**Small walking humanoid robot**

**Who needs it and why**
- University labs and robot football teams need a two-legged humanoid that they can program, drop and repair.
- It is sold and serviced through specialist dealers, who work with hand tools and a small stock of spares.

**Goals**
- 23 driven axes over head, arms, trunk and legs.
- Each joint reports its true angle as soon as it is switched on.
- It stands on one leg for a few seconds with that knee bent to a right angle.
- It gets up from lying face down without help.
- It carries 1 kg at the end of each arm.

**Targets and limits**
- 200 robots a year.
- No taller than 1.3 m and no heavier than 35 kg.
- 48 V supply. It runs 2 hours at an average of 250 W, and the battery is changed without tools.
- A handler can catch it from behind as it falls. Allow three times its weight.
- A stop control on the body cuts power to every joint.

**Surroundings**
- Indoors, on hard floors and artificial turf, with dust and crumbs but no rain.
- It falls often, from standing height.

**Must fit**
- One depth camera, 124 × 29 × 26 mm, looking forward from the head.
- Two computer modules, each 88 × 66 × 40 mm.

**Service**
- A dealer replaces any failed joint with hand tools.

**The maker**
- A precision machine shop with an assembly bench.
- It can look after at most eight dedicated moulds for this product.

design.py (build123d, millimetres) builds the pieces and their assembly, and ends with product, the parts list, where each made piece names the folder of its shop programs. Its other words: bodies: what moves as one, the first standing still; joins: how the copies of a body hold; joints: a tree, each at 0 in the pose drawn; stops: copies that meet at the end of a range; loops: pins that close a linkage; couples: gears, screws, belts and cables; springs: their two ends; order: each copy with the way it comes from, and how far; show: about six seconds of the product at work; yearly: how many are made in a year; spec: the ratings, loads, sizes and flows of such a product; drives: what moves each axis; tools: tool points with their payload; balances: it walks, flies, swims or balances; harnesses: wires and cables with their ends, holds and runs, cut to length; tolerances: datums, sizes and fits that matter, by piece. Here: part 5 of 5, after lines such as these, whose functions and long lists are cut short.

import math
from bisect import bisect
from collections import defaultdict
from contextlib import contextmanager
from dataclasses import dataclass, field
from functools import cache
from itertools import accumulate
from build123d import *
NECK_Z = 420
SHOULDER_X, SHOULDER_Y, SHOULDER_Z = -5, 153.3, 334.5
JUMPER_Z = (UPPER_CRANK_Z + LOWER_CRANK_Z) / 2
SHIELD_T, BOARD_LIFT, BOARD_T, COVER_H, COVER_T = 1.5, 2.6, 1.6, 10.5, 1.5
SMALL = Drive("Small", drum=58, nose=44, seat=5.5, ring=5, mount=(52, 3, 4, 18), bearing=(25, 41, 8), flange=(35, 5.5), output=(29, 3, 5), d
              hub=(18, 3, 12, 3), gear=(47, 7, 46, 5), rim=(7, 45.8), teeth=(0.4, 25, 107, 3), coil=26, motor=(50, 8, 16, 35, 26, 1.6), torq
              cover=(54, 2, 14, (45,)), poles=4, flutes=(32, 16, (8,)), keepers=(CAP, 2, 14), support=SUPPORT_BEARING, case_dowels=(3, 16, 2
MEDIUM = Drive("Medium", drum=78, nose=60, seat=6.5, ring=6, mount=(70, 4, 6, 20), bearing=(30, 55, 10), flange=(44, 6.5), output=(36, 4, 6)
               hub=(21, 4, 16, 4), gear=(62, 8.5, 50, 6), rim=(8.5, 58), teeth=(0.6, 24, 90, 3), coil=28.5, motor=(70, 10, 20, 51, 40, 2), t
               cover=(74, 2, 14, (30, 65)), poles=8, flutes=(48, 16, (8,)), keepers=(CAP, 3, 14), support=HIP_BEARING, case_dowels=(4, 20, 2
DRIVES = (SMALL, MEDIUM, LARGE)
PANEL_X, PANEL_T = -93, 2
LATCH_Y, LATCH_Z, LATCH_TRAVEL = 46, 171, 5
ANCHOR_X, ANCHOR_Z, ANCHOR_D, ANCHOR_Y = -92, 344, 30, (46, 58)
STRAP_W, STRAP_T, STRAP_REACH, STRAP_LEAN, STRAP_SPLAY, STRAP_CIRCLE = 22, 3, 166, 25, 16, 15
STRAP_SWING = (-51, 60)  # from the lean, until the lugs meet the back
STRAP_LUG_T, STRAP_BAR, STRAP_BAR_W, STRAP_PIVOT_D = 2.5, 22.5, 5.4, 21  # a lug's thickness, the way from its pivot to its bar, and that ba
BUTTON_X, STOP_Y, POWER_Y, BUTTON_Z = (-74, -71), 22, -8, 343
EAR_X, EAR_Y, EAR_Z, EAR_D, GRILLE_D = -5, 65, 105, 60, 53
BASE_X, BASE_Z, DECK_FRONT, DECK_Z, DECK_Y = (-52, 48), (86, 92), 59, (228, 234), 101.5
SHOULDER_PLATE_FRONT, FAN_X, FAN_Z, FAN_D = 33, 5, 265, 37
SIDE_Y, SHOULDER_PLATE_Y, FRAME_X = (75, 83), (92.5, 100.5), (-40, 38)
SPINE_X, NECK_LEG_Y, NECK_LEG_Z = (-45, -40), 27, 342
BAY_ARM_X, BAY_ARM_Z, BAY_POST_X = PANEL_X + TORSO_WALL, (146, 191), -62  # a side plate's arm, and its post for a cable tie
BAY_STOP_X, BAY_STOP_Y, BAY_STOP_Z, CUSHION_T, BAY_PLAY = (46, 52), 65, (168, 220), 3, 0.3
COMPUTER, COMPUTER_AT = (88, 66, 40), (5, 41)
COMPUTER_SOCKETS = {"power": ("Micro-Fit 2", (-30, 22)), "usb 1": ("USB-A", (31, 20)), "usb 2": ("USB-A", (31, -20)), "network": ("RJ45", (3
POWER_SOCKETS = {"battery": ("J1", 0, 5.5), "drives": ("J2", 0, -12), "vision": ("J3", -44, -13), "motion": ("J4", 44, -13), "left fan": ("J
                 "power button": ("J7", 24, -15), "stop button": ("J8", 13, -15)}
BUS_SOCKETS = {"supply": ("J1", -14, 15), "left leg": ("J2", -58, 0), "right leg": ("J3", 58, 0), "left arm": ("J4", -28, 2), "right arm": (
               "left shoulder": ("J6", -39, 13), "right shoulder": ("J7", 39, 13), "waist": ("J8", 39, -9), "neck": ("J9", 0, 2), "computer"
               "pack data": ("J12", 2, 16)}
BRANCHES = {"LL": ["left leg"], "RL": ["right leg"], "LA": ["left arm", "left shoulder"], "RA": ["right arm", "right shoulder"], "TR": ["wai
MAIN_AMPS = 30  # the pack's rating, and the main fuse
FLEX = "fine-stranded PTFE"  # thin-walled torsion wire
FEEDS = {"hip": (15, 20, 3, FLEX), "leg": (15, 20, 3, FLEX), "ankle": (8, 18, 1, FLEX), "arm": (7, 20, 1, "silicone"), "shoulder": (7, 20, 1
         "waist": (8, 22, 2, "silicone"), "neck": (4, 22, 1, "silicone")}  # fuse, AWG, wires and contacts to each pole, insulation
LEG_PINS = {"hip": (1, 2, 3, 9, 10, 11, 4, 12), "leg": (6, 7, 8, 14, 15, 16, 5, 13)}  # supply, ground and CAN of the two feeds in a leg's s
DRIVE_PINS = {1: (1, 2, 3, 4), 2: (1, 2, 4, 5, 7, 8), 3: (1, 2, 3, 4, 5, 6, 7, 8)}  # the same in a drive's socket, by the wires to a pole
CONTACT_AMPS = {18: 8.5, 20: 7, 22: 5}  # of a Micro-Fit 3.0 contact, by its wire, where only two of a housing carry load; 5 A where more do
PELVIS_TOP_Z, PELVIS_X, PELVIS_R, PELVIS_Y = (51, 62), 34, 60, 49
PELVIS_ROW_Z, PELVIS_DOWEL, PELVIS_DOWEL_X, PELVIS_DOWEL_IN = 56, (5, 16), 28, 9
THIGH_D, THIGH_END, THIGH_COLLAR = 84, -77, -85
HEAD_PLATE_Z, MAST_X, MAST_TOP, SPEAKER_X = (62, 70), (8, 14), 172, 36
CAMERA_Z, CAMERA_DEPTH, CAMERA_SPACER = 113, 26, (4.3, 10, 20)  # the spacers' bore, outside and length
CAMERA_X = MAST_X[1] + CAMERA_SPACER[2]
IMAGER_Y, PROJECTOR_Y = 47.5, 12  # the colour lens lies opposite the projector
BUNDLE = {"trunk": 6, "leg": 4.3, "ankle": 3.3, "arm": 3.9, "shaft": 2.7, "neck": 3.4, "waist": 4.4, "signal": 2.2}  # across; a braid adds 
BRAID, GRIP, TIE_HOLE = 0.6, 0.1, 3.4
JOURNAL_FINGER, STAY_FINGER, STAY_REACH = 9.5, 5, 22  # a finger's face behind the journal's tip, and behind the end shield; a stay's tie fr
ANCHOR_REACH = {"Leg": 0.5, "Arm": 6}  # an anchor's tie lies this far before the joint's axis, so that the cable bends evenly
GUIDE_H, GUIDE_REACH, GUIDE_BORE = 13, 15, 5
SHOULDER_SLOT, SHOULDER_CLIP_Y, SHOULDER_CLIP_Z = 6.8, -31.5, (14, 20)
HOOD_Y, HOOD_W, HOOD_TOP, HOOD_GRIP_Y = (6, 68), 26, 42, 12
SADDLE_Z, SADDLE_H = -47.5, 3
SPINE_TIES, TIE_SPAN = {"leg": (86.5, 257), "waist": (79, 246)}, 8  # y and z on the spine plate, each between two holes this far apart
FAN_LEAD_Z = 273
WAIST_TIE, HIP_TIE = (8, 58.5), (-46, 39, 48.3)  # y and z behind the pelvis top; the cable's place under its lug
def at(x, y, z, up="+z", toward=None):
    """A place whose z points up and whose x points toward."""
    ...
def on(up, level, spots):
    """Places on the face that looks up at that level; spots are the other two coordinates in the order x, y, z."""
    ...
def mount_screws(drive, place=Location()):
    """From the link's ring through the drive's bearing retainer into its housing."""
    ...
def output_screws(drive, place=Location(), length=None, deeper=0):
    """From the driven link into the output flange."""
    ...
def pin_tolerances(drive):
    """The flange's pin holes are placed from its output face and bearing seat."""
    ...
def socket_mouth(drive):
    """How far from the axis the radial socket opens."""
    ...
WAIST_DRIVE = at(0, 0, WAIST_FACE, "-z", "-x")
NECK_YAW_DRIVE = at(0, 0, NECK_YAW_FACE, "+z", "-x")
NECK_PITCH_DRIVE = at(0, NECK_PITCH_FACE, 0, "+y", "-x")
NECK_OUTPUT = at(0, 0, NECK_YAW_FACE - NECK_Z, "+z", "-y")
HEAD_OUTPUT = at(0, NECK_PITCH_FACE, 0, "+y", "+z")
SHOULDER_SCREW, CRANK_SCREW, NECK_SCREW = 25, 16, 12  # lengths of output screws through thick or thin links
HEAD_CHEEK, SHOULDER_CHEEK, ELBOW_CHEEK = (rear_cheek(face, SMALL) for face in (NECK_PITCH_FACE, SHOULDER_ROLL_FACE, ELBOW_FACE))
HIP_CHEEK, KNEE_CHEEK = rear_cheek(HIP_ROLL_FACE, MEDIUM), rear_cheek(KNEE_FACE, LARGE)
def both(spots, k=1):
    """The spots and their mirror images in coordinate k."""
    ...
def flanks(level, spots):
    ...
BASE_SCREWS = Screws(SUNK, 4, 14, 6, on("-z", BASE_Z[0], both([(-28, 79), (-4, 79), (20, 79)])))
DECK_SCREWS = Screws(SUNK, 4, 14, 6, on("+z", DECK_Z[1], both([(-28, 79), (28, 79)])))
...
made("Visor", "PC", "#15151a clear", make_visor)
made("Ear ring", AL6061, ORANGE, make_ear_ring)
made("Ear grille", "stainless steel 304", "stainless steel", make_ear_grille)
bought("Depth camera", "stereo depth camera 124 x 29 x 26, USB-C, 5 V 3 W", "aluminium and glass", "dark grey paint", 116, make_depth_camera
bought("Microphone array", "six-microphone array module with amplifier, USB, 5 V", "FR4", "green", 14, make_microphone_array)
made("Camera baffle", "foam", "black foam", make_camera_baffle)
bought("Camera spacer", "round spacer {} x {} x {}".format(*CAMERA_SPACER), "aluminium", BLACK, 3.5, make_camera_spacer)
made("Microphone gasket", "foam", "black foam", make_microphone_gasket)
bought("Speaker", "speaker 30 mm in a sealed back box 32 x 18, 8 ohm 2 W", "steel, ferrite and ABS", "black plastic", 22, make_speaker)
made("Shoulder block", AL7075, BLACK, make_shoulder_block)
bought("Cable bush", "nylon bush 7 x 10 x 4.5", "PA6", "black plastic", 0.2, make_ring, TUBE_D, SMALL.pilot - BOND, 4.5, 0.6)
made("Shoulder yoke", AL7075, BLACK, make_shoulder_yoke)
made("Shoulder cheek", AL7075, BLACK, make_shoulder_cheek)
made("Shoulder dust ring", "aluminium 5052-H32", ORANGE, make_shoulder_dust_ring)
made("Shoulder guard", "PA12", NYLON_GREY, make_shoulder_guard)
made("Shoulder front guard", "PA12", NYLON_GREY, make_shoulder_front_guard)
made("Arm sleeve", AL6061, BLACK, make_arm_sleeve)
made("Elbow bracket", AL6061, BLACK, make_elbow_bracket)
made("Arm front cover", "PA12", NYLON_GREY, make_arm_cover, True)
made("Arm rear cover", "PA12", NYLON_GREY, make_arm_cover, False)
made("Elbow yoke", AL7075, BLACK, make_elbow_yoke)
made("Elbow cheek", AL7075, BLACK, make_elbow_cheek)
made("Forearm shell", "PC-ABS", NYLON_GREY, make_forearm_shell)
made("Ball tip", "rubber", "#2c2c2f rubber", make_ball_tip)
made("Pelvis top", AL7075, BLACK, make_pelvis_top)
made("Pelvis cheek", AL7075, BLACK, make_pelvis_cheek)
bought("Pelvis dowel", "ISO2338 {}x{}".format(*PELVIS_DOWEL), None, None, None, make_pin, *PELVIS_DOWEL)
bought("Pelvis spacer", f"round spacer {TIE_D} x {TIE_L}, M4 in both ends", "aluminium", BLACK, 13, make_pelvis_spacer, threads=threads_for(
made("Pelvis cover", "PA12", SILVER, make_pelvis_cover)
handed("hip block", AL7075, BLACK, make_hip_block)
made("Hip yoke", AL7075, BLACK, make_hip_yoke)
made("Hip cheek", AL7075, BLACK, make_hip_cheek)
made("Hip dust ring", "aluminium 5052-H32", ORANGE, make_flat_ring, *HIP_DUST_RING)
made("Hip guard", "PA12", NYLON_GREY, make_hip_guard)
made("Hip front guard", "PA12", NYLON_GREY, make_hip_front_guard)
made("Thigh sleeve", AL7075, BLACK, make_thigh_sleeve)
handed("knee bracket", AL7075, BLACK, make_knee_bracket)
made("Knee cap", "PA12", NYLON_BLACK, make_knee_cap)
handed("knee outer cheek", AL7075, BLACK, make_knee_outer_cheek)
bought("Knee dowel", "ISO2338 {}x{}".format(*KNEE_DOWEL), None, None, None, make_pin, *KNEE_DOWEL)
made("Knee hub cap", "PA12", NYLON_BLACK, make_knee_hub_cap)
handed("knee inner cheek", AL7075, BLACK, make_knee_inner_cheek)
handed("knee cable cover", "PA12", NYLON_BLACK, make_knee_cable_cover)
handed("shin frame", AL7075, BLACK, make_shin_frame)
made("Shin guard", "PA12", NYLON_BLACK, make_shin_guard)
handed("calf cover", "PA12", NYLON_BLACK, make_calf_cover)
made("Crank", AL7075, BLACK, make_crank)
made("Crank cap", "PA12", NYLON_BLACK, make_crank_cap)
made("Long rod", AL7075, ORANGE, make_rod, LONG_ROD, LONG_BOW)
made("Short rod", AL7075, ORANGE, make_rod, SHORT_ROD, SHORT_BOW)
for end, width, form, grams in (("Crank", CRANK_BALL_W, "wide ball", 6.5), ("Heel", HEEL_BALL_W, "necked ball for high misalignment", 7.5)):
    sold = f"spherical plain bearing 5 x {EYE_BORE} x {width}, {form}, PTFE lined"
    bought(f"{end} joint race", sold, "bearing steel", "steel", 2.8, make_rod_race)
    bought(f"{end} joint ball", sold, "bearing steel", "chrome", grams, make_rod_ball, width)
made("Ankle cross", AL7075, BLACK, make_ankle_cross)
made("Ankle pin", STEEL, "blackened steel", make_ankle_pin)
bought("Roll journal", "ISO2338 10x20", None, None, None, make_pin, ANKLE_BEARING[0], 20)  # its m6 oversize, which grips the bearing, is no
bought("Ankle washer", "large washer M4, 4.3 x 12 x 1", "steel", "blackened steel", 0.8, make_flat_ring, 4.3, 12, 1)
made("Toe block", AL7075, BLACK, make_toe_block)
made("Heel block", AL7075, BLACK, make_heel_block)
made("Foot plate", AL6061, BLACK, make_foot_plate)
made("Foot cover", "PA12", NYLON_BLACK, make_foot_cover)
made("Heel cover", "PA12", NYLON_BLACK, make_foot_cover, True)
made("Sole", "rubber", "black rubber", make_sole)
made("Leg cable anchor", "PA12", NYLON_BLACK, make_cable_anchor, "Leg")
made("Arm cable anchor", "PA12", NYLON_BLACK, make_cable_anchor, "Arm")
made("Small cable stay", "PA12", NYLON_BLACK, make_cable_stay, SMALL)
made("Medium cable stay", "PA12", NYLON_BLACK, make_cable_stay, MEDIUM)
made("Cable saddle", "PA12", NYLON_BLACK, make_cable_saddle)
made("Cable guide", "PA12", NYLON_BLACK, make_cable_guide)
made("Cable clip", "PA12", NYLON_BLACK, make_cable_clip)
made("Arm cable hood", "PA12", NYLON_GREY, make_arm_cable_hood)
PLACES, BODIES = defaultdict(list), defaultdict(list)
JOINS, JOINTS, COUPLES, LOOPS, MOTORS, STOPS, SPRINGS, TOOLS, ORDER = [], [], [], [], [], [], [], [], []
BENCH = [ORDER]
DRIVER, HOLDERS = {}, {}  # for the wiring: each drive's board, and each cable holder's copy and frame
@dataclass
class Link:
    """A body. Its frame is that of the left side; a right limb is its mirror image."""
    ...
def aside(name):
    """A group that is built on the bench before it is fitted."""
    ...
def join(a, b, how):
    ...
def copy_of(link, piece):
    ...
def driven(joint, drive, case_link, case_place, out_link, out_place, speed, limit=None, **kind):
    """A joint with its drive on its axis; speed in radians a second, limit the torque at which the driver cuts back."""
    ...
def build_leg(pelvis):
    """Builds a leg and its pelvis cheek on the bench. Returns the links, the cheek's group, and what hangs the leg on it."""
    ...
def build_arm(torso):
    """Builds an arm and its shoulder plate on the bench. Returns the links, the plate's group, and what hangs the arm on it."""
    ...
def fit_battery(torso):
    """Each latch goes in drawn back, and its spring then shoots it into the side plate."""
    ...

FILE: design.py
def fit_strap(halves):
    """The lugs swing into the line of the pull; unloaded, the wave washers hold them where they were left."""
    torso, lean = halves[0], Pos(ANCHOR_X, 0, ANCHOR_Z) * Rot(0, 180 + STRAP_LEAN, 0)
    ends = [Link("strap", lean, half.side) for half in halves]
    with aside("strap") as group:
        lugs = [end.copy("Strap lug", at(0, ANCHOR_Y[1], 0, "+y")) for end in ends]
        torso.step(lugs)
        webbing = ends[0].copy("Strap")
        BENCH[-1].append({"put": [webbing], "in_place": "threaded"})
        for half, lug in zip(halves, lugs):
            join(webbing, lug, "tie")  # wound round the bar, and sewn to itself
            washer = half.put("Wave washer", "+y", 15, at(ANCHOR_X, ANCHOR_Y[1] + STRAP_LUG_T, ANCHOR_Z, "+y"))
            half.put("Strap cap", "+y", 20, at(ANCHOR_X, ANCHOR_Y[1], ANCHOR_Z, "+y") * Rot(0, 0, STRAP_LEAN))
    torso.put(group, "-x", 50)
    for half in halves:
        half.screw(STRAP_SCREWS)
    JOINTS.append({"name": "strap", "type": "hinge", "on": torso.name, "moves": "strap", "at": ends[0].point(0, 0, 0), "axis": torso.way("+y"), "range": list(STRAP_SWING), "holds_by": [washer, lug]})
    return ends[0]


def build_robot():
    torso = Link("torso", Location())
    halves = [torso, Link("torso", Location(), -1)]
    BODIES[torso.name] = []
    pelvis = torso.hinge("waist", "pelvis", (0, 0, 0), "+z")
    neck = torso.hinge("neck yaw", "neck", (0, 0, NECK_Z), "+z")
    head = neck.hinge("neck pitch", "head", (0, 0, 0), "+y")
    waist_drive = driven("waist", MEDIUM, torso, WAIST_DRIVE, pelvis, WAIST_DRIVE, 10.9)
    yaw_drive = driven("neck yaw", SMALL, torso, NECK_YAW_DRIVE, neck, NECK_OUTPUT, 12.6, 7)
    pitch_drive = driven("neck pitch", SMALL, neck, NECK_PITCH_DRIVE, head, HEAD_OUTPUT, 12.6, 7, journal=True)
    arms = [build_arm(half) for half in halves]

    torso.put("Base plate")
    torso.put(waist_drive, "+z", 30)
    torso.screw(mount_screws(MEDIUM, WAIST_DRIVE))
    torso.put("Inertial unit", "+z", 70)
    torso.screw(IMU_SCREWS)
    sides = [half.put("side plate", "+z", 30) for half in halves]
    torso.screw(BASE_SCREWS)
    for half, plate in zip(halves, sides):
        join(half.put("Battery cushion", "-x", 15, at(BAY_STOP_X[0], BAY_STOP_Y + 4, sum(BAY_STOP_Z) / 2, "-x")), plate, "glue")
    with aside("deck") as deck:
        torso.put("Deck plate")
        for piece, side in (("Vision computer", 1), ("Motion computer", -1)):
            torso.put(piece, "+z", 30, computer_place(side))
            torso.screw(moved(COMPUTER_SCREWS, computer_place(side)))
        torso.put("Battery dock", "-z", 30)
        torso.screw(DOCK_SCREWS)
    torso.put(deck, "+z", 40)
    torso.screw(DECK_SCREWS)
    for _, plate, _ in arms:
        torso.put(plate, "+z", 60)
    torso.screw(SHOULDER_PLATE_SCREWS)
    with aside("neck plate") as neck_plate:
        torso.put("Neck plate")
        torso.put(yaw_drive, "-z", 30)
        torso.screw(mount_screws(SMALL, NECK_YAW_DRIVE))
    with aside("strap bracket") as strap_bracket:
        torso.put("Strap bracket")
        for piece, y in (("Stop button", STOP_Y), ("Power button", POWER_Y)):
            torso.put(piece, "-x", 50, at(BUTTON_X[0], y, BUTTON_Z, "-x"))
            torso.put("Button nut", "+x", 35, at(BUTTON_X[1], y, BUTTON_Z, "-x"))
    with aside("spine") as spine:
        torso.put("Spine plate")
        torso.put(neck_plate, "+x", 30)
        torso.screw(NECK_PLATE_SCREWS)
        torso.put(strap_bracket, "-x", 20)
        torso.screw(STRAP_BRACKET_SCREWS)
        for piece, place, screws in zip(("Power board", "Bus board"), (POWER_BOARD, BUS_BOARD), TRUNK_BOARD_SCREWS):
            torso.put(piece, "-x", 70, place)
            torso.screw(screws)
    torso.put(spine, "-x", 100)
    torso.screw(SPINE_SCREWS)

    seats = [turned * p for turned in (Location(), Rot(0, 0, 180)) for p in PELVIS_DOWELS]
    pelvis.put(pelvis.doweled("Pelvis top", seats, dowel="Pelvis dowel", depth=PELVIS_DOWEL_IN), "-z", 20)
    pelvis.screw(output_screws(MEDIUM, WAIST_DRIVE, 16))
    legs = [build_leg(Link(pelvis.name, pelvis.frame, side)) for side in (1, -1)]
    for links, cheek, _ in legs:
        half = links["pelvis"]
        half.put(cheek, "+y", 120)
        half.screw(PELVIS_SCREWS)
        if half.side > 0:
            half.step([half.copy("Pelvis spacer", place) for place in on("+y", 0, TIE_SPOTS)], "-y", 20)
        half.screw(TIE_SCREWS)
    for _, _, hang in legs:
        hang()

    neck.put("Neck bracket", "+z", 20)
    neck.screw(output_screws(SMALL, NECK_OUTPUT, NECK_SCREW))
    neck.put(pitch_drive, "-y", 70)
    neck.screw(mount_screws(SMALL, NECK_PITCH_DRIVE))
    neck.holder("neck pitch", "Small cable stay", copy_of(neck, "Small housing"), "-x", NECK_PITCH_DRIVE)
    with aside("head frame") as head_frame:
        plate = head.put("Head plate")
        head.put("Camera mast", "+z", 20)
        head.screw(MAST_SCREWS)
        join(head.put("Speaker", "+z", 20, Pos(SPEAKER_X, 0, HEAD_PLATE_Z[1])), plate, "glue")
        head.step([head.copy("Camera spacer", place) for place in on("+x", MAST_X[1], both([(IMAGER_Y, CAMERA_Z)], 0))], "+x", 20)
        camera = head.put("Depth camera", "+x", 40)
        head.screw(CAMERA_SCREWS)
        join(head.put("Camera baffle", "+x", 15, at(CAMERA_X + CAMERA_DEPTH, 0, CAMERA_Z, "+x")), camera, "glue")
        array = head.put("Microphone array", "+z", 20)
        head.screw(MICROPHONE_SCREWS)
        join(head.put("Microphone gasket", "+z", 15, Pos(0, 0, MAST_TOP + BOARD_T)), array, "glue")
        head.put("Head arm", "+y", 20)
        head.screw(HEAD_ARM_SCREWS)
    head.put(head_frame, "+y", 80)
    head.screw(output_screws(SMALL, HEAD_OUTPUT))
    cheek = head.put("Head cheek", "-y", 20)
    head.screw(HEAD_CHEEK_SCREWS)
    join(head.put("Bearing cap", "-y", 15, at(0, HEAD_CHEEK[0], 0, "-y")), cheek, "glue")

    hangs = [hang() for _, _, hang in arms]
    for steps in hangs:  # the shoulders are wired before the shells close, and the arms go on after
        next(steps)
    for turned, way in ((Location(), "-x"), (Rot(0, 0, 180), "+x")):
        pelvis.put("Pelvis cover", way, 70, turned)
        pelvis.screw(moved(PELVIS_COVER_SCREWS, turned))
    for piece, way, screws in (("Back shell", "-x", BACK_SCREWS), ("Chest shell", "+x", CHEST_SCREWS)):
        torso.put(piece, way, 120)
        torso.screw(*screws)
    for steps in hangs:
        next(steps, None)

    with aside("skull") as skull:
        shell = head.put("Head back shell")
        for ear in flanks(EAR_Y, [(EAR_X, EAR_Z)]):
            for piece in ("Ear grille", "Ear ring"):
                join(head.put(piece, ear, 15, ear), shell, "glue")
    head.put(skull, "-x", 120)
    head.screw(SKULL_SCREWS, TEMPLE_SCREWS)
    with aside("face") as face:
        join(head.put("Head front shell"), head.put("Visor", "+x", 60), "glue")
    head.put(face, "+x", 70)
    head.screw(FACE_SCREWS, travel=55)

    fit_battery(torso)
    panel = torso.put("Back panel", "-x", 30)
    torso.screw(PANEL_SCREWS)
    for half in halves:
        join(half.put("Back pad", "-x", 10, at(PANEL_X - PANEL_T, 86, 268, "-x", "+z") * Rot(0, 0, 3)), panel, "glue")
    join(torso.put("Side plug", "+y", 20, SIDE_PLUG), copy_of(torso, "Back shell"), "press")
    return torso, neck, head, fit_strap(halves), [links for links, _, _ in arms], [links for links, _, _ in legs]


TORSO, NECK, HEAD, STRAP, ARMS, LEGS = build_robot()


# PACK 48 V, 30 A: battery > dock > power board, which the power button wakes. The pack's sockets are dead until the bus board grounds its pilot; SMBus runs beside the pilot,
#   and has no ground wire of its own, which would share the drives' return.
# On the power board each 30 A pole runs in copper 0.07 mm thick and 12 mm wide on both faces.
# +12V_A and +12V_B, 5 A each: power board > vision and motion computer, and a fan each.
# +48V, 30 A: power board, switched through the stop button > bus board > five CAN branches, each a twisted pair. Every feed's wires and contacts carry its fuse's amps:
#   each leg has two feeds of 15 A, three wires and contacts to a pole: one to hip pitch; one to hip roll > hip yaw > knee, fused again there (8 A) > upper ankle drive > lower ankle drive
#   each arm: shoulder pitch (7 A); through its hollow shaft (7 A), in torsion wire, to shoulder roll > arm twist > elbow
#   trunk: waist (8 A); neck yaw (4 A) > neck pitch
# At rated torque and full speed hip pitch takes 12.3 A and the knee 11.5 A. The fuses pass twice their amps for a second; the motion computer holds each feed, and the pack, to that.
# Each driver board takes its motor's phases and thermistor, and carries both encoders; there are no brakes, but it shorts the phases when the supply is cut.
# The outlet stays empty on each chain's last drive, where a jumper ends the bus; the bus board lies in the middle of every branch.
# USB 5 V: vision computer > camera; motion computer > bus board > inertial unit; motion computer > microphone array > speaker.
HARNESSES = []


def tie(link, piece, spot, along):
    return {"tie": copy_of(link, piece), "at": link.point(*spot), "along": link.way(along)}


def finger_tie(joint, piece, spot):
    """A tie on the finger of a joint's cable holder."""
    name, frame = HOLDERS[joint, piece]
    return {"tie": name, "at": frame.point(*spot), "along": frame.way("+x")}


def anchor_tie(joint, limb, bundle):
    return finger_tie(joint, f"{limb} cable anchor", (-ANCHOR_REACH[limb], 0, JOURNAL_FINGER + BUNDLE[bundle] / 2 + GRIP))


def stay_tie(joint, drive, bundle):
    return finger_tie(joint, f"{drive.name} cable stay", (socket_mouth(drive) + STAY_REACH, 0, -drive.shield - STAY_FINGER - (BUNDLE[bundle] + BRAID) / 2 - GRIP))


def spine_tie(half, name, across):
    return tie(half, "Spine plate", (SPINE_X[0] - across / 2 - 0.3, *SPINE_TIES[name]), "-z")


def clamp(link, piece, spot, along):
    """A piece that closes round the laid bundle."""
    return {"by": copy_of(link, piece), "after": copy_of(link, piece), "at": link.point(*spot), "along": link.way(along)}


def unit_end(link, piece, by, place, **more):
    return {"on": copy_of(link, piece), "by": by, "at": link.point(*place.position), "out": link.way(place), "row": link.way(Plane(place).x_dir), **more}


def drive_end(joint, ref="J1", **more):
    return {"board": DRIVER[joint], "ref": ref, **more}


def trunk_end(name):
    board, sockets = ("Power board-1", POWER_SOCKETS) if name in POWER_SOCKETS else ("Bus board-1", BUS_SOCKETS)
    return {"board": board, "ref": sockets[name][0], "keyed": "labelled sleeve, and cut to reach its own socket"}


def computer_end(side, name):
    kind, spot = COMPUTER_SOCKETS[name]
    return unit_end(TORSO, "Vision computer" if side > 0 else "Motion computer", kind, computer_place(side) * at(*spot, COMPUTER[2], "+z", "+y"))


def wires(*rows):
    """Pin to pin; each row is net, size and colour, amps."""
    return {"wires": [[net, f"a.{pin}", f"b.{pin}", size, amps] for pin, (net, size, amps) in enumerate(rows, 1)]}


def pair(plus, gauge, amps, minus="GND", order=1):
    """Plus on pin 1, or with order -1 on pin 2, as on an XT60."""
    return wires(*[(plus, f"AWG{gauge} silicone red", amps), (minus, f"AWG{gauge} silicone black", amps)][::order])


def signals(*nets):
    return wires(*((net, f"AWG28 silicone {colour}", 0.1) for net, colour in zip(nets, ("red", "white", "blue", "black"))))


def bus(feed, socket=None, source="+48V", jacket=None, end="b"):
    """Supply, at its fuse's amps, and CAN as a twisted pair. On the bus board the nets carry the name of their feed or branch."""
    amps, gauge, each, usual = FEEDS[feed]
    jacket = jacket or usual
    branch = next(("_" + key for key, sockets in BRANCHES.items() if socket in sockets), "")
    source = feed_net(socket, feed) if socket else source
    plus, high, low = (net if net == name else f"{net}>{name}" for net, name in ((source, "+48V"), ("CANH" + branch, "CANH"), ("CANL" + branch, "CANL")))
    rows = [(plus, f"AWG{gauge} {jacket} red", amps / each)] * each + [("GND", f"AWG{gauge} {jacket} black", amps / each)] * each
    rows += [(high, f"AWG26 {jacket} yellow, twisted pair", 0.05), (low, f"AWG26 {jacket} green, twisted pair", 0.05)]
    first, last = feed_pins(feed) if socket else DRIVE_PINS[each], DRIVE_PINS[each]
    return {"wires": [[net, f"a.{a}", f"{end}.{b}", size, load] for (net, size, load), a, b in zip(rows, first, last)], "contacts": {"amps": CONTACT_AMPS[gauge]} if each == 1 else {}}


def feed_net(socket, feed):
    return f"+48V_{BUS_SOCKETS[socket][0]}_{feed.upper()}"


def feed_pins(feed):
    """Supply, ground and CAN in a socket of the bus board."""
    return LEG_PINS.get(feed, range(1, 2 * FEEDS[feed][2] + 3))


def ready_made(kind, d, amps, nets=()):
    cores = [[net, str(pin), str(pin), colour, amps if pin in (1, 4) else 0.02] for pin, (net, colour) in enumerate(zip(nets, ("red", "white", "green", "black")), 1)]
    return {"cables": [{"kind": kind, "d": d, "from": "a", "to": "b", **({"cores": cores} if cores else {"amps": amps})}]}


def lay(loom, start, end, *way):
    """From a station to a new end: runs and holds in turn, then that end. A run is its free length, its cover and the points that it is led through."""
    holds = {f"t{k}": hold for k, hold in enumerate(way[1:-1:2], len(loom["holds"]) + 1)}
    stations = [start, *holds, end]
    loom["runs"] += [{"via": [a, length, *points, b], **({"cover": cover} if cover else {})} for a, (length, cover, *points), b in zip(stations, way[::2], stations[1:])]
    loom["holds"] |= holds
    loom["ends"][end] = way[-1]


def harness(name, after, content, first, *way):
    rating = content.pop("contacts", {})
    HARNESSES.append({"name": name, "after": after, "ends": {"a": first | rating}, "holds": {}, "runs": [], **content})
    lay(HARNESSES[-1], "a", "b", *way[:-1], way[-1] | rating)
    return HARNESSES[-1]


def wire_arm(torso, block, yoke, upper):
    side, name = torso.hand.lower() + " ", torso.hand + " {} cable"
    t, b, y, u = torso.point, block.point, yoke.point, upper.point
    harness(name.format("shoulder pitch"), "@spine", bus("shoulder", side + "shoulder"), trunk_end(side + "shoulder"),
            (85, "twisted", t(-10, 42, 291), t(14, 48, 288), t(25, 50, 298)), drive_end(side + "shoulder pitch"))
    harness(name.format("shoulder roll"), f"@{side}shoulder roll drive", bus("arm", side + "arm", jacket=FLEX), trunk_end(side + "arm"),
            (36, "twisted", t(-12, 30, 307)), finger_tie(side + "shoulder pitch", "Cable guide", (GUIDE_REACH, 0, GUIDE_H + BUNDLE["shaft"] / 2 + GRIP)),
            (117, None, t(SHOULDER_X, 32, 330), t(SHOULDER_X, 41, SHOULDER_Z), t(SHOULDER_X, 75, SHOULDER_Z), b(0, -46, 0), b(0, -35, 4)),
            clamp(block, "Cable clip", (0, SHOULDER_CLIP_Y, sum(SHOULDER_CLIP_Z) / 2), "+z"),
            (70, "braid", b(-2, -29, 34), b(-12, -14, 47)), drive_end(side + "shoulder roll", fitted_in_place=True))
    harness(name.format("arm twist"), copy_of(yoke, "Shoulder cheek"), bus("arm"), drive_end(side + "shoulder roll", "J2"),
            (29, None, b(-39, -6, 10), b(-41, -13, 5)), anchor_tie(side + "shoulder roll", "Arm", "arm"),
            (45.5, None), tie(yoke, "Shoulder cheek", (-33.5, 36, 0), "+y"),
            (140, "braid", y(-38, 50, 0), y(-62, 52, 0), y(-88, 66, 0), y(-66, 76, 0)), clamp(upper, "Arm cable hood", (1.75 - HOOD_TOP, HOOD_GRIP_Y, 0), "+x"),
            (52, None, u(-34.5, 20, 0), u(-38, 42, 0)), drive_end(side + "arm twist"))
    harness(name.format("elbow"), f"@{side}arm twist drive", bus("arm"), drive_end(side + "arm twist", "J2"),
            (62, "twisted", u(-6, 80, -4), u(-1, 100, -18)), drive_end(side + "elbow", after=f"@{side}elbow drive"))


def wire_leg(torso, pelvis, block, yoke, thigh, shin):
    side, name = torso.hand.lower() + " ", torso.hand + " {} cable"
    t, p, y, h, s = torso.point, pelvis.point, yoke.point, thigh.point, shin.point
    off, trunk = ((BUNDLE[size] + BRAID) / 2 + 0.3 for size in ("leg", "trunk"))
    feeds = {"wires": bus("hip", side + "leg")["wires"] + bus("leg", side + "leg", end="c")["wires"]}
    loom = harness(name.format("hip"), copy_of(block, "Medium cable stay"), feeds, trunk_end(side + "leg"),
                   (90, "braid", t(-80, 64, 301), t(-64, 84, 282)), spine_tie(torso, "leg", BUNDLE["trunk"] + BRAID),
                   (139, "braid", t(-49, 88, 236), t(-47, 88, 190), t(-45, 87, 146)), tie(torso, "side plate", (FRAME_X[0] - trunk, 80, 123), "-z"),
                   (165, "braid", t(-49, 66, 104), t(-58, 28, 102), t(-56, 11, 84)), tie(pelvis, "Pelvis top", (-PELVIS_X - trunk, *WAIST_TIE), "-z"),
                   (28, None), drive_end(side + "hip pitch"))
    lay(loom, "t3", "c", (46, None, p(-42, 15, 45), p(-46, 27, 47)), tie(pelvis, "Pelvis top", HIP_TIE, "+y"),
        (195, "braid", p(-58, 66, 46), p(-80, 95, 50), p(-58, 116, 68), p(-28, 110, 58)), stay_tie(side + "hip roll", MEDIUM, "leg"),
        (13.5, None), drive_end(side + "hip roll"))
    harness(name.format("hip yaw"), copy_of(yoke, "Hip cheek"), bus("leg"), drive_end(side + "hip roll", "J2"),
            (16, None), anchor_tie(side + "hip roll", "Leg", "leg"),
            (54, None, y(-42, -9, -28)), tie(yoke, "Hip cheek", (HIP_CHEEK[0] - off, -11, -48), "-z"),
            (115, "braid", y(-46, -10, -71), y(-66, -5, -95), y(-56, 0, -116)), tie(thigh, "Cable saddle", (-THIGH_D / 2 - SADDLE_H - off, 0, SADDLE_Z), "-z"),
            (17, None), drive_end(side + "hip yaw"))
    harness(name.format("knee"), f"@{side}hip yaw drive", bus("leg"), drive_end(side + "hip yaw", "J2"),
            (70, "twisted", h(-2, 0, -81), h(15, -2, -85), h(29, -8, -90), h(28, -19, -93)), drive_end(side + "knee", after=f"@{side}knee drive"))
    harness(name.format("upper ankle"), copy_of(shin, "knee inner cheek"), bus("ankle", source="+48V_ANKLE"), drive_end(side + "knee", "J2"),
            (13, None), anchor_tie(side + "knee", "Leg", "ankle"),
            (51.5, None), tie(shin, "knee inner cheek", (-4, KNEE_CHEEK[0] - BUNDLE["ankle"] / 2 - 0.3, -45), "-z"),
            (75, None, s(-16, -42, -72), s(-23, -50, -96)), drive_end(side + "upper crank", "J2"))
    harness(name.format("lower ankle"), f"@{side}lower crank drive", bus("ankle"), drive_end(side + "upper crank"),
            (72, None, s(-48, -21, JUMPER_Z + 1), s(-48, 0, JUMPER_Z), s(-48, 21, JUMPER_Z - 1)), drive_end(side + "lower crank"))

def wire_trunk():
    t, n, h = TORSO.point, NECK.point, HEAD.point
    usb = ("+5V", "USB_DM", "USB_DP", "GND")
    harness("Battery leads", "@spine", pair("PACK", 12, MAIN_AMPS, order=-1), unit_end(TORSO, "Battery dock", "lead", at(50.5, 0, DECK_Z[0], "+z", "+y"), pitch=6),
            (95, None, t(46, 0, 244), t(25, 0, 251)), trunk_end("battery"))
    harness("Pack data leads", "@spine", signals("PILOT", "SDA", "SCL"), unit_end(TORSO, "Battery dock", "lead", at(56.5, 0, DECK_Z[0], "+z", "+y"), pitch=1.2),
            (145, "twisted", t(55, 0, 250), t(38, -3, 274), t(8, -8, 288), t(-25, -4, 291)), trunk_end("pack data"))
    harness("Drive supply", "@spine", pair("+48V", 12, MAIN_AMPS, order=-1), trunk_end("drives"), (70, None, t(-2, 0, 271), t(5, 7, 282), t(-2, 14, 292)), trunk_end("supply"))
    for side, rail, name in ((1, "A", "vision"), (-1, "B", "motion")):
        half, y = ARMS[side < 0]["torso"], side * COMPUTER_AT[1] + 22
        harness(f"{name.title()} computer supply", "@spine", pair("+12V_" + rail, 20, 3.5), trunk_end(name),
                (95, None, t(-76, (44 * side + y) / 2, 276), t(-62, y, 282), t(-48, y, 282), t(-32, y, 291)), computer_end(side, "power"))
        harness(f"{half.hand} fan leads", "@spine", pair("FAN_" + rail, 26, 0.1), trunk_end(f"{half.hand.lower()} fan"),
                (80, "twisted", half.point(-64, 62, 260), half.point(-54, 70, 271), half.point(-41, 78, FAN_LEAD_Z)), unit_end(half, "Fan", "lead", at(FAN_X - 20, 84, FAN_LEAD_Z, "-x", "+z"), pitch=1.2))
    for name, y, nets in (("power", POWER_Y, ("KEY", "ON")), ("stop", STOP_Y, ("ON", "RUN"))):
        harness(f"{name.title()} button leads", "@spine", pair(nets[0], 26, 0.01, nets[1]), unit_end(TORSO, f"{name.title()} button", "solder", at(BUTTON_X[0] + 16.5, y, BUTTON_Z - 1.4, "-z", "+y"), pitch=5),
                (95, "twisted", t(-66, y, 318), t(-74, -POWER_SOCKETS[f"{name} button"][1], 284)), trunk_end(f"{name} button"))
    harness("Waist cable", "@spine", bus("waist", "waist"), trunk_end("waist"),
            (108, "braid", t(-82, -44, 304), t(-78, -62, 282), t(-57, -77, 262)), spine_tie(ARMS[1]["torso"], "waist", BUNDLE["waist"] + BRAID),
            (78, "braid", t(-56, -83, 212)), tie(ARMS[1]["torso"], "side plate", (BAY_POST_X, SIDE_Y[1] + 2.8, LATCH_Z), "-z"),
            (140, "braid", t(-62, -84, 143), t(-62, -55, 135), t(-60, -12, 138)), drive_end("waist"))
    harness("Inertial unit cable", "@spine", signals("+3V3", "IMU_TX", "IMU_RX", "GND"), trunk_end("inertial unit"),
            (110, "twisted", t(-72, 44, 308), t(-76, 56, 284), t(-57, 77, 262)), spine_tie(TORSO, "waist", BUNDLE["signal"]),
            (78, "twisted", t(-56, 83, 212)), tie(TORSO, "side plate", (BAY_POST_X, SIDE_Y[1] + 1.5, LATCH_Z), "-z"),
            (112, "twisted", t(-61, 83, 143), t(-46, 63, 135), t(-20, 57, 126)), unit_end(TORSO, "Inertial unit", "JST GH 4", IMU_SOCKET))
    harness("Bus board link", "@spine", ready_made("USB cable", 3, 0.1, usb), computer_end(-1, "usb 1"), (90, None, t(22, -20, 311), t(-15, -15, 311)), trunk_end("computer"))
    harness("Network lead", "@spine", ready_made("Cat6 slim patch lead", 3.6, 0.05), computer_end(-1, "network"), (125, None, t(44, -28, 320), t(45, 0, 328), t(44, 28, 320)), computer_end(1, "network"))
    harness("Neck yaw cable", "@spine", bus("neck", "neck"), trunk_end("neck"), (32, None, t(-14, 0, 306)), drive_end("neck yaw", "J2"))
    harness("Neck pitch cable", "@neck pitch drive", bus("neck"), drive_end("neck yaw"), (46, None, t(-45, 0, 338)), tie(TORSO, "Spine plate", (-47.2, 0, 363), "+z"),
            (125, "braid", t(-55, 0, 388), n(-72, -28, -14), n(-62, -24, 1)), stay_tie("neck pitch", SMALL, "neck"), (13.5, None), drive_end("neck pitch"))
    harness("Camera cable", "Head cheek-1", ready_made("USB robot cable, high-flex, torsion-rated", 3, 0.7), computer_end(1, "usb 2"),
            (135, None, t(26, 21, 317), t(0, 19, 320), t(-28, 15, 325), t(-43, 11, 340)), tie(TORSO, "Spine plate", (-46.8, 10, 363), "+z"),
            (180, "braid", t(-52, 12, 392), h(-52, 6, 0), h(-36, 4, 36)), tie(HEAD, "Head plate", (-33.9, 3.5, sum(HEAD_PLATE_Z) / 2), "+z"),
            (76, None, h(-28, 1, 100)), unit_end(HEAD, "Depth camera", "USB-C", CAMERA_SOCKET))
    harness("Microphone cable", "Head cheek-1", ready_made("USB robot cable, high-flex, torsion-rated", 3, 0.5, usb), computer_end(-1, "usb 2"),
            (148, None, t(35, -52, 318), t(22, -30, 321), t(0, -20, 320), t(-28, -15, 325), t(-43, -11, 340)), tie(TORSO, "Spine plate", (-46.8, -10, 363), "+z"),
            (195, "braid", t(-52, -12, 392), h(-60, -30, 0), h(-36, -5, 36)), tie(HEAD, "Head plate", (-33.9, -3.5, sum(HEAD_PLATE_Z) / 2), "+z"),
            (105, None, h(-18, -12, 130)), unit_end(HEAD, "Microphone array", "JST GH 4", MICROPHONE_SOCKET))
    harness("Speaker leads", "Microphone array-1", pair("SPEAKER+", 26, 0.5, "SPEAKER-"), unit_end(HEAD, "Speaker", "lead", at(SPEAKER_X - 16, 0, 86, "-x"), pitch=1.2),
            (100, "twisted", h(8, 3, 89), h(-10, 14, 108)), unit_end(HEAD, "Microphone array", "JST PH 2", SPEAKER_SOCKET))


wire_trunk()
for arm_links, leg_links in zip(ARMS, LEGS):
    wire_arm(**arm_links)
    wire_leg(arm_links["torso"], **leg_links)


def copies(piece):
    shape = MAKERS[piece]()
    return [place * shape for place in PLACES[piece]]


def limbs(**angles):
    return {f"{side} {name.replace('_', ' ')}": angle for name, angle in angles.items() for side in ("left", "right")}


def stride(back, bent):
    return {f"{back} hip pitch": 40, f"{back} knee": 15, f"{back} ankle pitch": 20, f"{bent} hip pitch": 10, f"{bent} knee": 95, f"{bent} ankle pitch": -20}


if __name__ == "__main__":
    assembly = Compound(children=[
        *copies("Small housing"),  # Small housing
        *copies("Small bearing retainer"),  # Small bearing retainer
        *copies("Small output flange"),  # Small output flange
        *copies("Small rotor hub"),  # Small rotor hub
        *copies("Small end shield"),  # Small end shield
        *copies("Small rear cover"),  # Small rear cover
        *copies("Small journal cover"),  # Small journal cover
        *copies("Small spindle"),  # Small spindle
        *copies("Small driver board"),  # Small driver board
        *copies("Small stator"),  # Small stator
        *copies("Small rotor"),  # Small rotor
        *copies("Small ring gear"),  # Small ring gear
        *copies("Small planet carriers"),  # Small planet carriers
        *copies("Small sun shaft"),  # Small sun shaft
        *copies("Small gear seal"),  # Small gear seal
        *copies("Small spindle seal"),  # Small spindle seal
        *copies("Small output bearing outer ring"),  # Small output bearing outer ring
        *copies("Small output bearing inner ring"),  # Small output bearing inner ring
        *copies("Small case dowel"),  # Small case dowel
        *copies("Medium housing"),  # Medium housing
        *copies("Medium bearing retainer"),  # Medium bearing retainer
        *copies("Medium output flange"),  # Medium output flange
        *copies("Medium rotor hub"),  # Medium rotor hub
        *copies("Medium end shield"),  # Medium end shield
        *copies("Medium rear cover"),  # Medium rear cover
        *copies("Medium journal cover"),  # Medium journal cover
        *copies("Medium spindle"),  # Medium spindle
        *copies("Medium driver board"),  # Medium driver board
        *copies("Medium stator"),  # Medium stator
        *copies("Medium rotor"),  # Medium rotor
        *copies("Medium ring gear"),  # Medium ring gear
        *copies("Medium planet carriers"),  # Medium planet carriers
        *copies("Medium sun shaft"),  # Medium sun shaft
        *copies("Medium gear seal"),  # Medium gear seal
        *copies("Medium spindle seal"),  # Medium spindle seal
        *copies("Medium output bearing outer ring"),  # Medium output bearing outer ring
        *copies("Medium output bearing inner ring"),  # Medium output bearing inner ring
        *copies("Medium case dowel"),  # Medium case dowel
        *copies("Large housing"),  # Large housing
        *copies("Large bearing retainer"),  # Large bearing retainer
        *copies("Large output flange"),  # Large output flange
        *copies("Large rotor hub"),  # Large rotor hub
        *copies("Large end shield"),  # Large end shield
        *copies("Large rear cover"),  # Large rear cover
        *copies("Large journal cover"),  # Large journal cover
        *copies("Large spindle"),  # Large spindle
        *copies("Large driver board"),  # Large driver board
        *copies("Large stator"),  # Large stator
        *copies("Large rotor"),  # Large rotor
        *copies("Large ring gear"),  # Large ring gear
        *copies("Large planet carriers"),  # Large planet carriers
        *copies("Large sun shaft"),  # Large sun shaft
        *copies("Large gear seal"),  # Large gear seal
        *copies("Large spindle seal"),  # Large spindle seal
        *copies("Large output bearing outer ring"),  # Large output bearing outer ring
        *copies("Large output bearing inner ring"),  # Large output bearing inner ring
        *copies("Large case dowel"),  # Large case dowel
        *copies("Knee driver board"),  # Knee driver board
        *copies("Encoder shield"),  # Encoder shield
        *copies("Status lens"),  # Status lens
        *copies("Rotor bearing outer ring"),  # Rotor bearing outer ring
        *copies("Rotor bearing inner ring"),  # Rotor bearing inner ring
        *copies("Support bearing outer ring"),  # Support bearing outer ring
        *copies("Support bearing inner ring"),  # Support bearing inner ring
        *copies("Hip bearing outer ring"),  # Hip bearing outer ring
        *copies("Hip bearing inner ring"),  # Hip bearing inner ring
        *copies("Ankle bearing outer ring"),  # Ankle bearing outer ring
        *copies("Ankle bearing inner ring"),  # Ankle bearing inner ring
        *copies("Code disc"),  # Code disc
        *copies("Output encoder magnet"),  # Output encoder magnet
        *copies("Large output encoder magnet"),  # Large output encoder magnet
        *copies("Dowel"),  # Dowel
        *copies("Base plate"),  # Base plate
        *copies("Left side plate"),  # Left side plate
        *copies("Right side plate"),  # Right side plate
        *copies("Deck plate"),  # Deck plate
        *copies("Left shoulder plate"),  # Left shoulder plate
        *copies("Right shoulder plate"),  # Right shoulder plate
        *copies("Spine plate"),  # Spine plate
        *copies("Neck plate"),  # Neck plate
        *copies("Strap bracket"),  # Strap bracket
        *copies("Strap cap"),  # Strap cap
        *copies("Strap"),  # Strap
        *copies("Strap lug"),  # Strap lug
        *copies("Wave washer"),  # Wave washer
        *copies("Left fan duct"),  # Left fan duct
        *copies("Right fan duct"),  # Right fan duct
        *copies("Fan filter"),  # Fan filter
        *copies("Side plug"),  # Side plug
        *copies("Chest shell"),  # Chest shell
        *copies("Back shell"),  # Back shell
        *copies("Back panel"),  # Back panel
        *copies("Back pad"),  # Back pad
        *copies("Battery end cap"),  # Battery end cap
        *copies("Battery lid"),  # Battery lid
        *copies("Battery latch"),  # Battery latch
        *copies("Battery cushion"),  # Battery cushion
        *copies("Latch spring"),  # Latch spring
        *copies("Power board"),  # Power board
        *copies("Bus board"),  # Bus board
        *copies("Cell pack"),  # Cell pack
        *copies("Battery dock"),  # Battery dock
        *copies("Vision computer"),  # Vision computer
        *copies("Motion computer"),  # Motion computer
        *copies("Fan"),  # Fan
        *copies("Inertial unit"),  # Inertial unit
        *copies("Stop button"),  # Stop button
        *copies("Power button"),  # Power button
        *copies("Button nut"),  # Button nut
        *copies("Neck bracket"),  # Neck bracket
        *copies("Head arm"),  # Head arm
        *copies("Head cheek"),  # Head cheek
        *copies("Bearing cap"),  # Bearing cap
        *copies("Head plate"),  # Head plate
        *copies("Camera mast"),  # Camera mast
        *copies("Head back shell"),  # Head back shell
        *copies("Head front shell"),  # Head front shell
        *copies("Visor"),  # Visor
        *copies("Ear ring"),  # Ear ring
        *copies("Ear grille"),  # Ear grille
        *copies("Depth camera"),  # Depth camera
        *copies("Camera spacer"),  # Camera spacer
        *copies("Camera baffle"),  # Camera baffle
        *copies("Microphone array"),  # Microphone array
        *copies("Microphone gasket"),  # Microphone gasket
        *copies("Speaker"),  # Speaker
        *copies("Shoulder block"),  # Shoulder block
        *copies("Cable bush"),  # Cable bush
        *copies("Shoulder yoke"),  # Shoulder yoke
        *copies("Shoulder cheek"),  # Shoulder cheek
        *copies("Shoulder dust ring"),  # Shoulder dust ring
        *copies("Shoulder guard"),  # Shoulder guard
        *copies("Shoulder front guard"),  # Shoulder front guard
        *copies("Arm sleeve"),  # Arm sleeve
        *copies("Elbow bracket"),  # Elbow bracket
        *copies("Arm front cover"),  # Arm front cover
        *copies("Arm rear cover"),  # Arm rear cover
        *copies("Elbow yoke"),  # Elbow yoke
        *copies("Elbow cheek"),  # Elbow cheek
        *copies("Forearm shell"),  # Forearm shell
        *copies("Ball tip"),  # Ball tip
        *copies("Pelvis top"),  # Pelvis top
        *copies("Pelvis cheek"),  # Pelvis cheek
        *copies("Pelvis dowel"),  # Pelvis dowel
        *copies("Pelvis spacer"),  # Pelvis spacer
        *copies("Pelvis cover"),  # Pelvis cover
        *copies("Left hip block"),  # Left hip block
        *copies("Right hip block"),  # Right hip block
        *copies("Hip yoke"),  # Hip yoke
        *copies("Hip cheek"),  # Hip cheek
        *copies("Hip dust ring"),  # Hip dust ring
        *copies("Hip guard"),  # Hip guard
        *copies("Hip front guard"),  # Hip front guard
        *copies("Thigh sleeve"),  # Thigh sleeve
        *copies("Left knee bracket"),  # Left knee bracket
        *copies("Right knee bracket"),  # Right knee bracket
        *copies("Knee cap"),  # Knee cap
        *copies("Left knee outer cheek"),  # Left knee outer cheek
        *copies("Right knee outer cheek"),  # Right knee outer cheek
        *copies("Knee dowel"),  # Knee dowel
        *copies("Knee hub cap"),  # Knee hub cap
        *copies("Left knee inner cheek"),  # Left knee inner cheek
        *copies("Right knee inner cheek"),  # Right knee inner cheek
        *copies("Left knee cable cover"),  # Left knee cable cover
        *copies("Right knee cable cover"),  # Right knee cable cover
        *copies("Left shin frame"),  # Left shin frame
        *copies("Right shin frame"),  # Right shin frame
        *copies("Shin guard"),  # Shin guard
        *copies("Left calf cover"),  # Left calf cover
        *copies("Right calf cover"),  # Right calf cover
        *copies("Crank"),  # Crank
        *copies("Crank cap"),  # Crank cap
        *copies("Long rod"),  # Long rod
        *copies("Short rod"),  # Short rod
        *copies("Crank joint race"),  # Crank joint race
        *copies("Crank joint ball"),  # Crank joint ball
        *copies("Heel joint race"),  # Heel joint race
        *copies("Heel joint ball"),  # Heel joint ball
        *copies("Ankle cross"),  # Ankle cross
        *copies("Ankle pin"),  # Ankle pin
        *copies("Roll journal"),  # Roll journal
        *copies("Ankle washer"),  # Ankle washer
        *copies("Toe block"),  # Toe block
        *copies("Heel block"),  # Heel block
        *copies("Foot plate"),  # Foot plate
        *copies("Foot cover"),  # Foot cover
        *copies("Heel cover"),  # Heel cover
        *copies("Sole"),  # Sole
        *copies("Leg cable anchor"),  # Leg cable anchor
        *copies("Arm cable anchor"),  # Arm cable anchor
        *copies("Small cable stay"),  # Small cable stay
        *copies("Medium cable stay"),  # Medium cable stay
        *copies("Cable saddle"),  # Cable saddle
        *copies("Cable guide"),  # Cable guide
        *copies("Cable clip"),  # Cable clip
        *copies("Arm cable hood"),  # Arm cable hood
        *copies("Cap screw M4x16"),  # Cap screw M4x16
        *copies("Cap screw M3x14"),  # Cap screw M3x14
        *copies("Cap screw M2x5"),  # Cap screw M2x5
        *copies("Cap screw M2x14"),  # Cap screw M2x14
        *copies("Cap screw M3x12"),  # Cap screw M3x12
        *copies("Cap screw M3x18"),  # Cap screw M3x18
        *copies("Cap screw M3x16"),  # Cap screw M3x16
        *copies("Countersunk screw M3x10"),  # Countersunk screw M3x10
        *copies("Button screw M4x8"),  # Button screw M4x8
        *copies("Cap screw M3x10"),  # Cap screw M3x10
        *copies("Cap screw M3x8"),  # Cap screw M3x8
        *copies("Tapping screw 2.9x9.5"),  # Tapping screw 2.9x9.5
        *copies("Cap screw M4x20"),  # Cap screw M4x20
        *copies("Cap screw M4x30"),  # Cap screw M4x30
        *copies("Countersunk screw M4x14"),  # Countersunk screw M4x14
        *copies("Countersunk screw M3x12"),  # Countersunk screw M3x12
        *copies("Cap screw M4x10"),  # Cap screw M4x10
        *copies("Cap screw M4x12"),  # Cap screw M4x12
        *copies("Cap screw M4x8"),  # Cap screw M4x8
        *copies("Countersunk screw M4x16"),  # Countersunk screw M4x16
        *copies("Button screw M3x8"),  # Button screw M3x8
        *copies("Button screw M5x14"),  # Button screw M5x14
        *copies("Countersunk screw M4x12"),  # Countersunk screw M4x12
        *copies("Button screw M5x10"),  # Button screw M5x10
        *copies("Countersunk screw M5x14"),  # Countersunk screw M5x14
        *copies("Button screw M3x6"),  # Button screw M3x6
        *copies("Countersunk screw M3x16"),  # Countersunk screw M3x16
        *copies("Button screw M5x25"),  # Button screw M5x25
        *copies("Button screw M5x16"),  # Button screw M5x16
        *copies("Countersunk screw M3x25"),  # Countersunk screw M3x25
        *copies("Countersunk screw M3x20"),  # Countersunk screw M3x20
        *copies("Cap screw M2x8"),  # Cap screw M2x8
        *copies("Cap screw M5x10"),  # Cap screw M5x10
    ])

product = {
    "name": "Booster T1 humanoid robot",
    "yearly": 200,
    "pieces": PIECES,
    "bodies": dict(BODIES),
    "joins": JOINS,
    "joints": JOINTS,
    "loops": LOOPS,
    "couples": COUPLES,
    "drives": MOTORS,
    "stops": STOPS,
    "springs": SPRINGS,
    "tools": TOOLS,
    "harnesses": HARNESSES,
    "tolerances": {piece: bands for drive in DRIVES for piece, bands in pin_tolerances(drive).items()},
    "order": ORDER,
    "balances": True,  # it walks
    "show": [
        {"move": {"neck yaw": 27, "neck pitch": -15, **limbs(shoulder_roll=81, elbow=31, knee=40)}, "light": True, "seconds": 1.1},
        {"move": {"neck yaw": 72, **limbs(shoulder_pitch=-42, arm_twist=-60, elbow=20, hip_pitch=14, hip_roll=16, knee=100, ankle_pitch=-22)}, "seconds": 0.9},
        {"move": {"neck yaw": 27, **limbs(arm_twist=-47, elbow=-59, hip_yaw=-20, ankle_pitch=0, ankle_roll=12)}, "seconds": 0.9},
        {"move": {**stride("left", "right"), "waist": 6, **limbs(hip_roll=4, hip_yaw=0, ankle_roll=0)}, "seconds": 0.7},
        {"move": {**stride("right", "left"), "waist": -6}, "seconds": 0.8},
        {"move": {"waist": 0, **limbs(arm_twist=-60, elbow=31, hip_pitch=14, knee=50, ankle_pitch=0)}, "seconds": 0.7},
        {"move": limbs(shoulder_pitch=0, arm_twist=0, hip_pitch=0, hip_roll=0), "seconds": 0.5},
        {"move": {"neck yaw": 0, "neck pitch": 0, **limbs(shoulder_roll=0, elbow=0, knee=0)}, "seconds": 1},
    ],
    "spec": {"size": [1180, None, None], "grams": 30000, "volts": 48, "watts": 250, "run_hours": 2,
             "loads": [{"on": "Strap bracket-1", "newtons": 900, "way": TORSO.way((-0.26, 0, 1)), "at": TORSO.point(ANCHOR_X, 0, ANCHOR_Z)},  # caught by its strap, at three times its weight
                       {"on": "Strap lug-1", "newtons": 450, "way": STRAP.way("+x"), "at": STRAP.point(STRAP_BAR, ANCHOR_Y[1] + STRAP_LUG_T / 2, 0)}]},
}
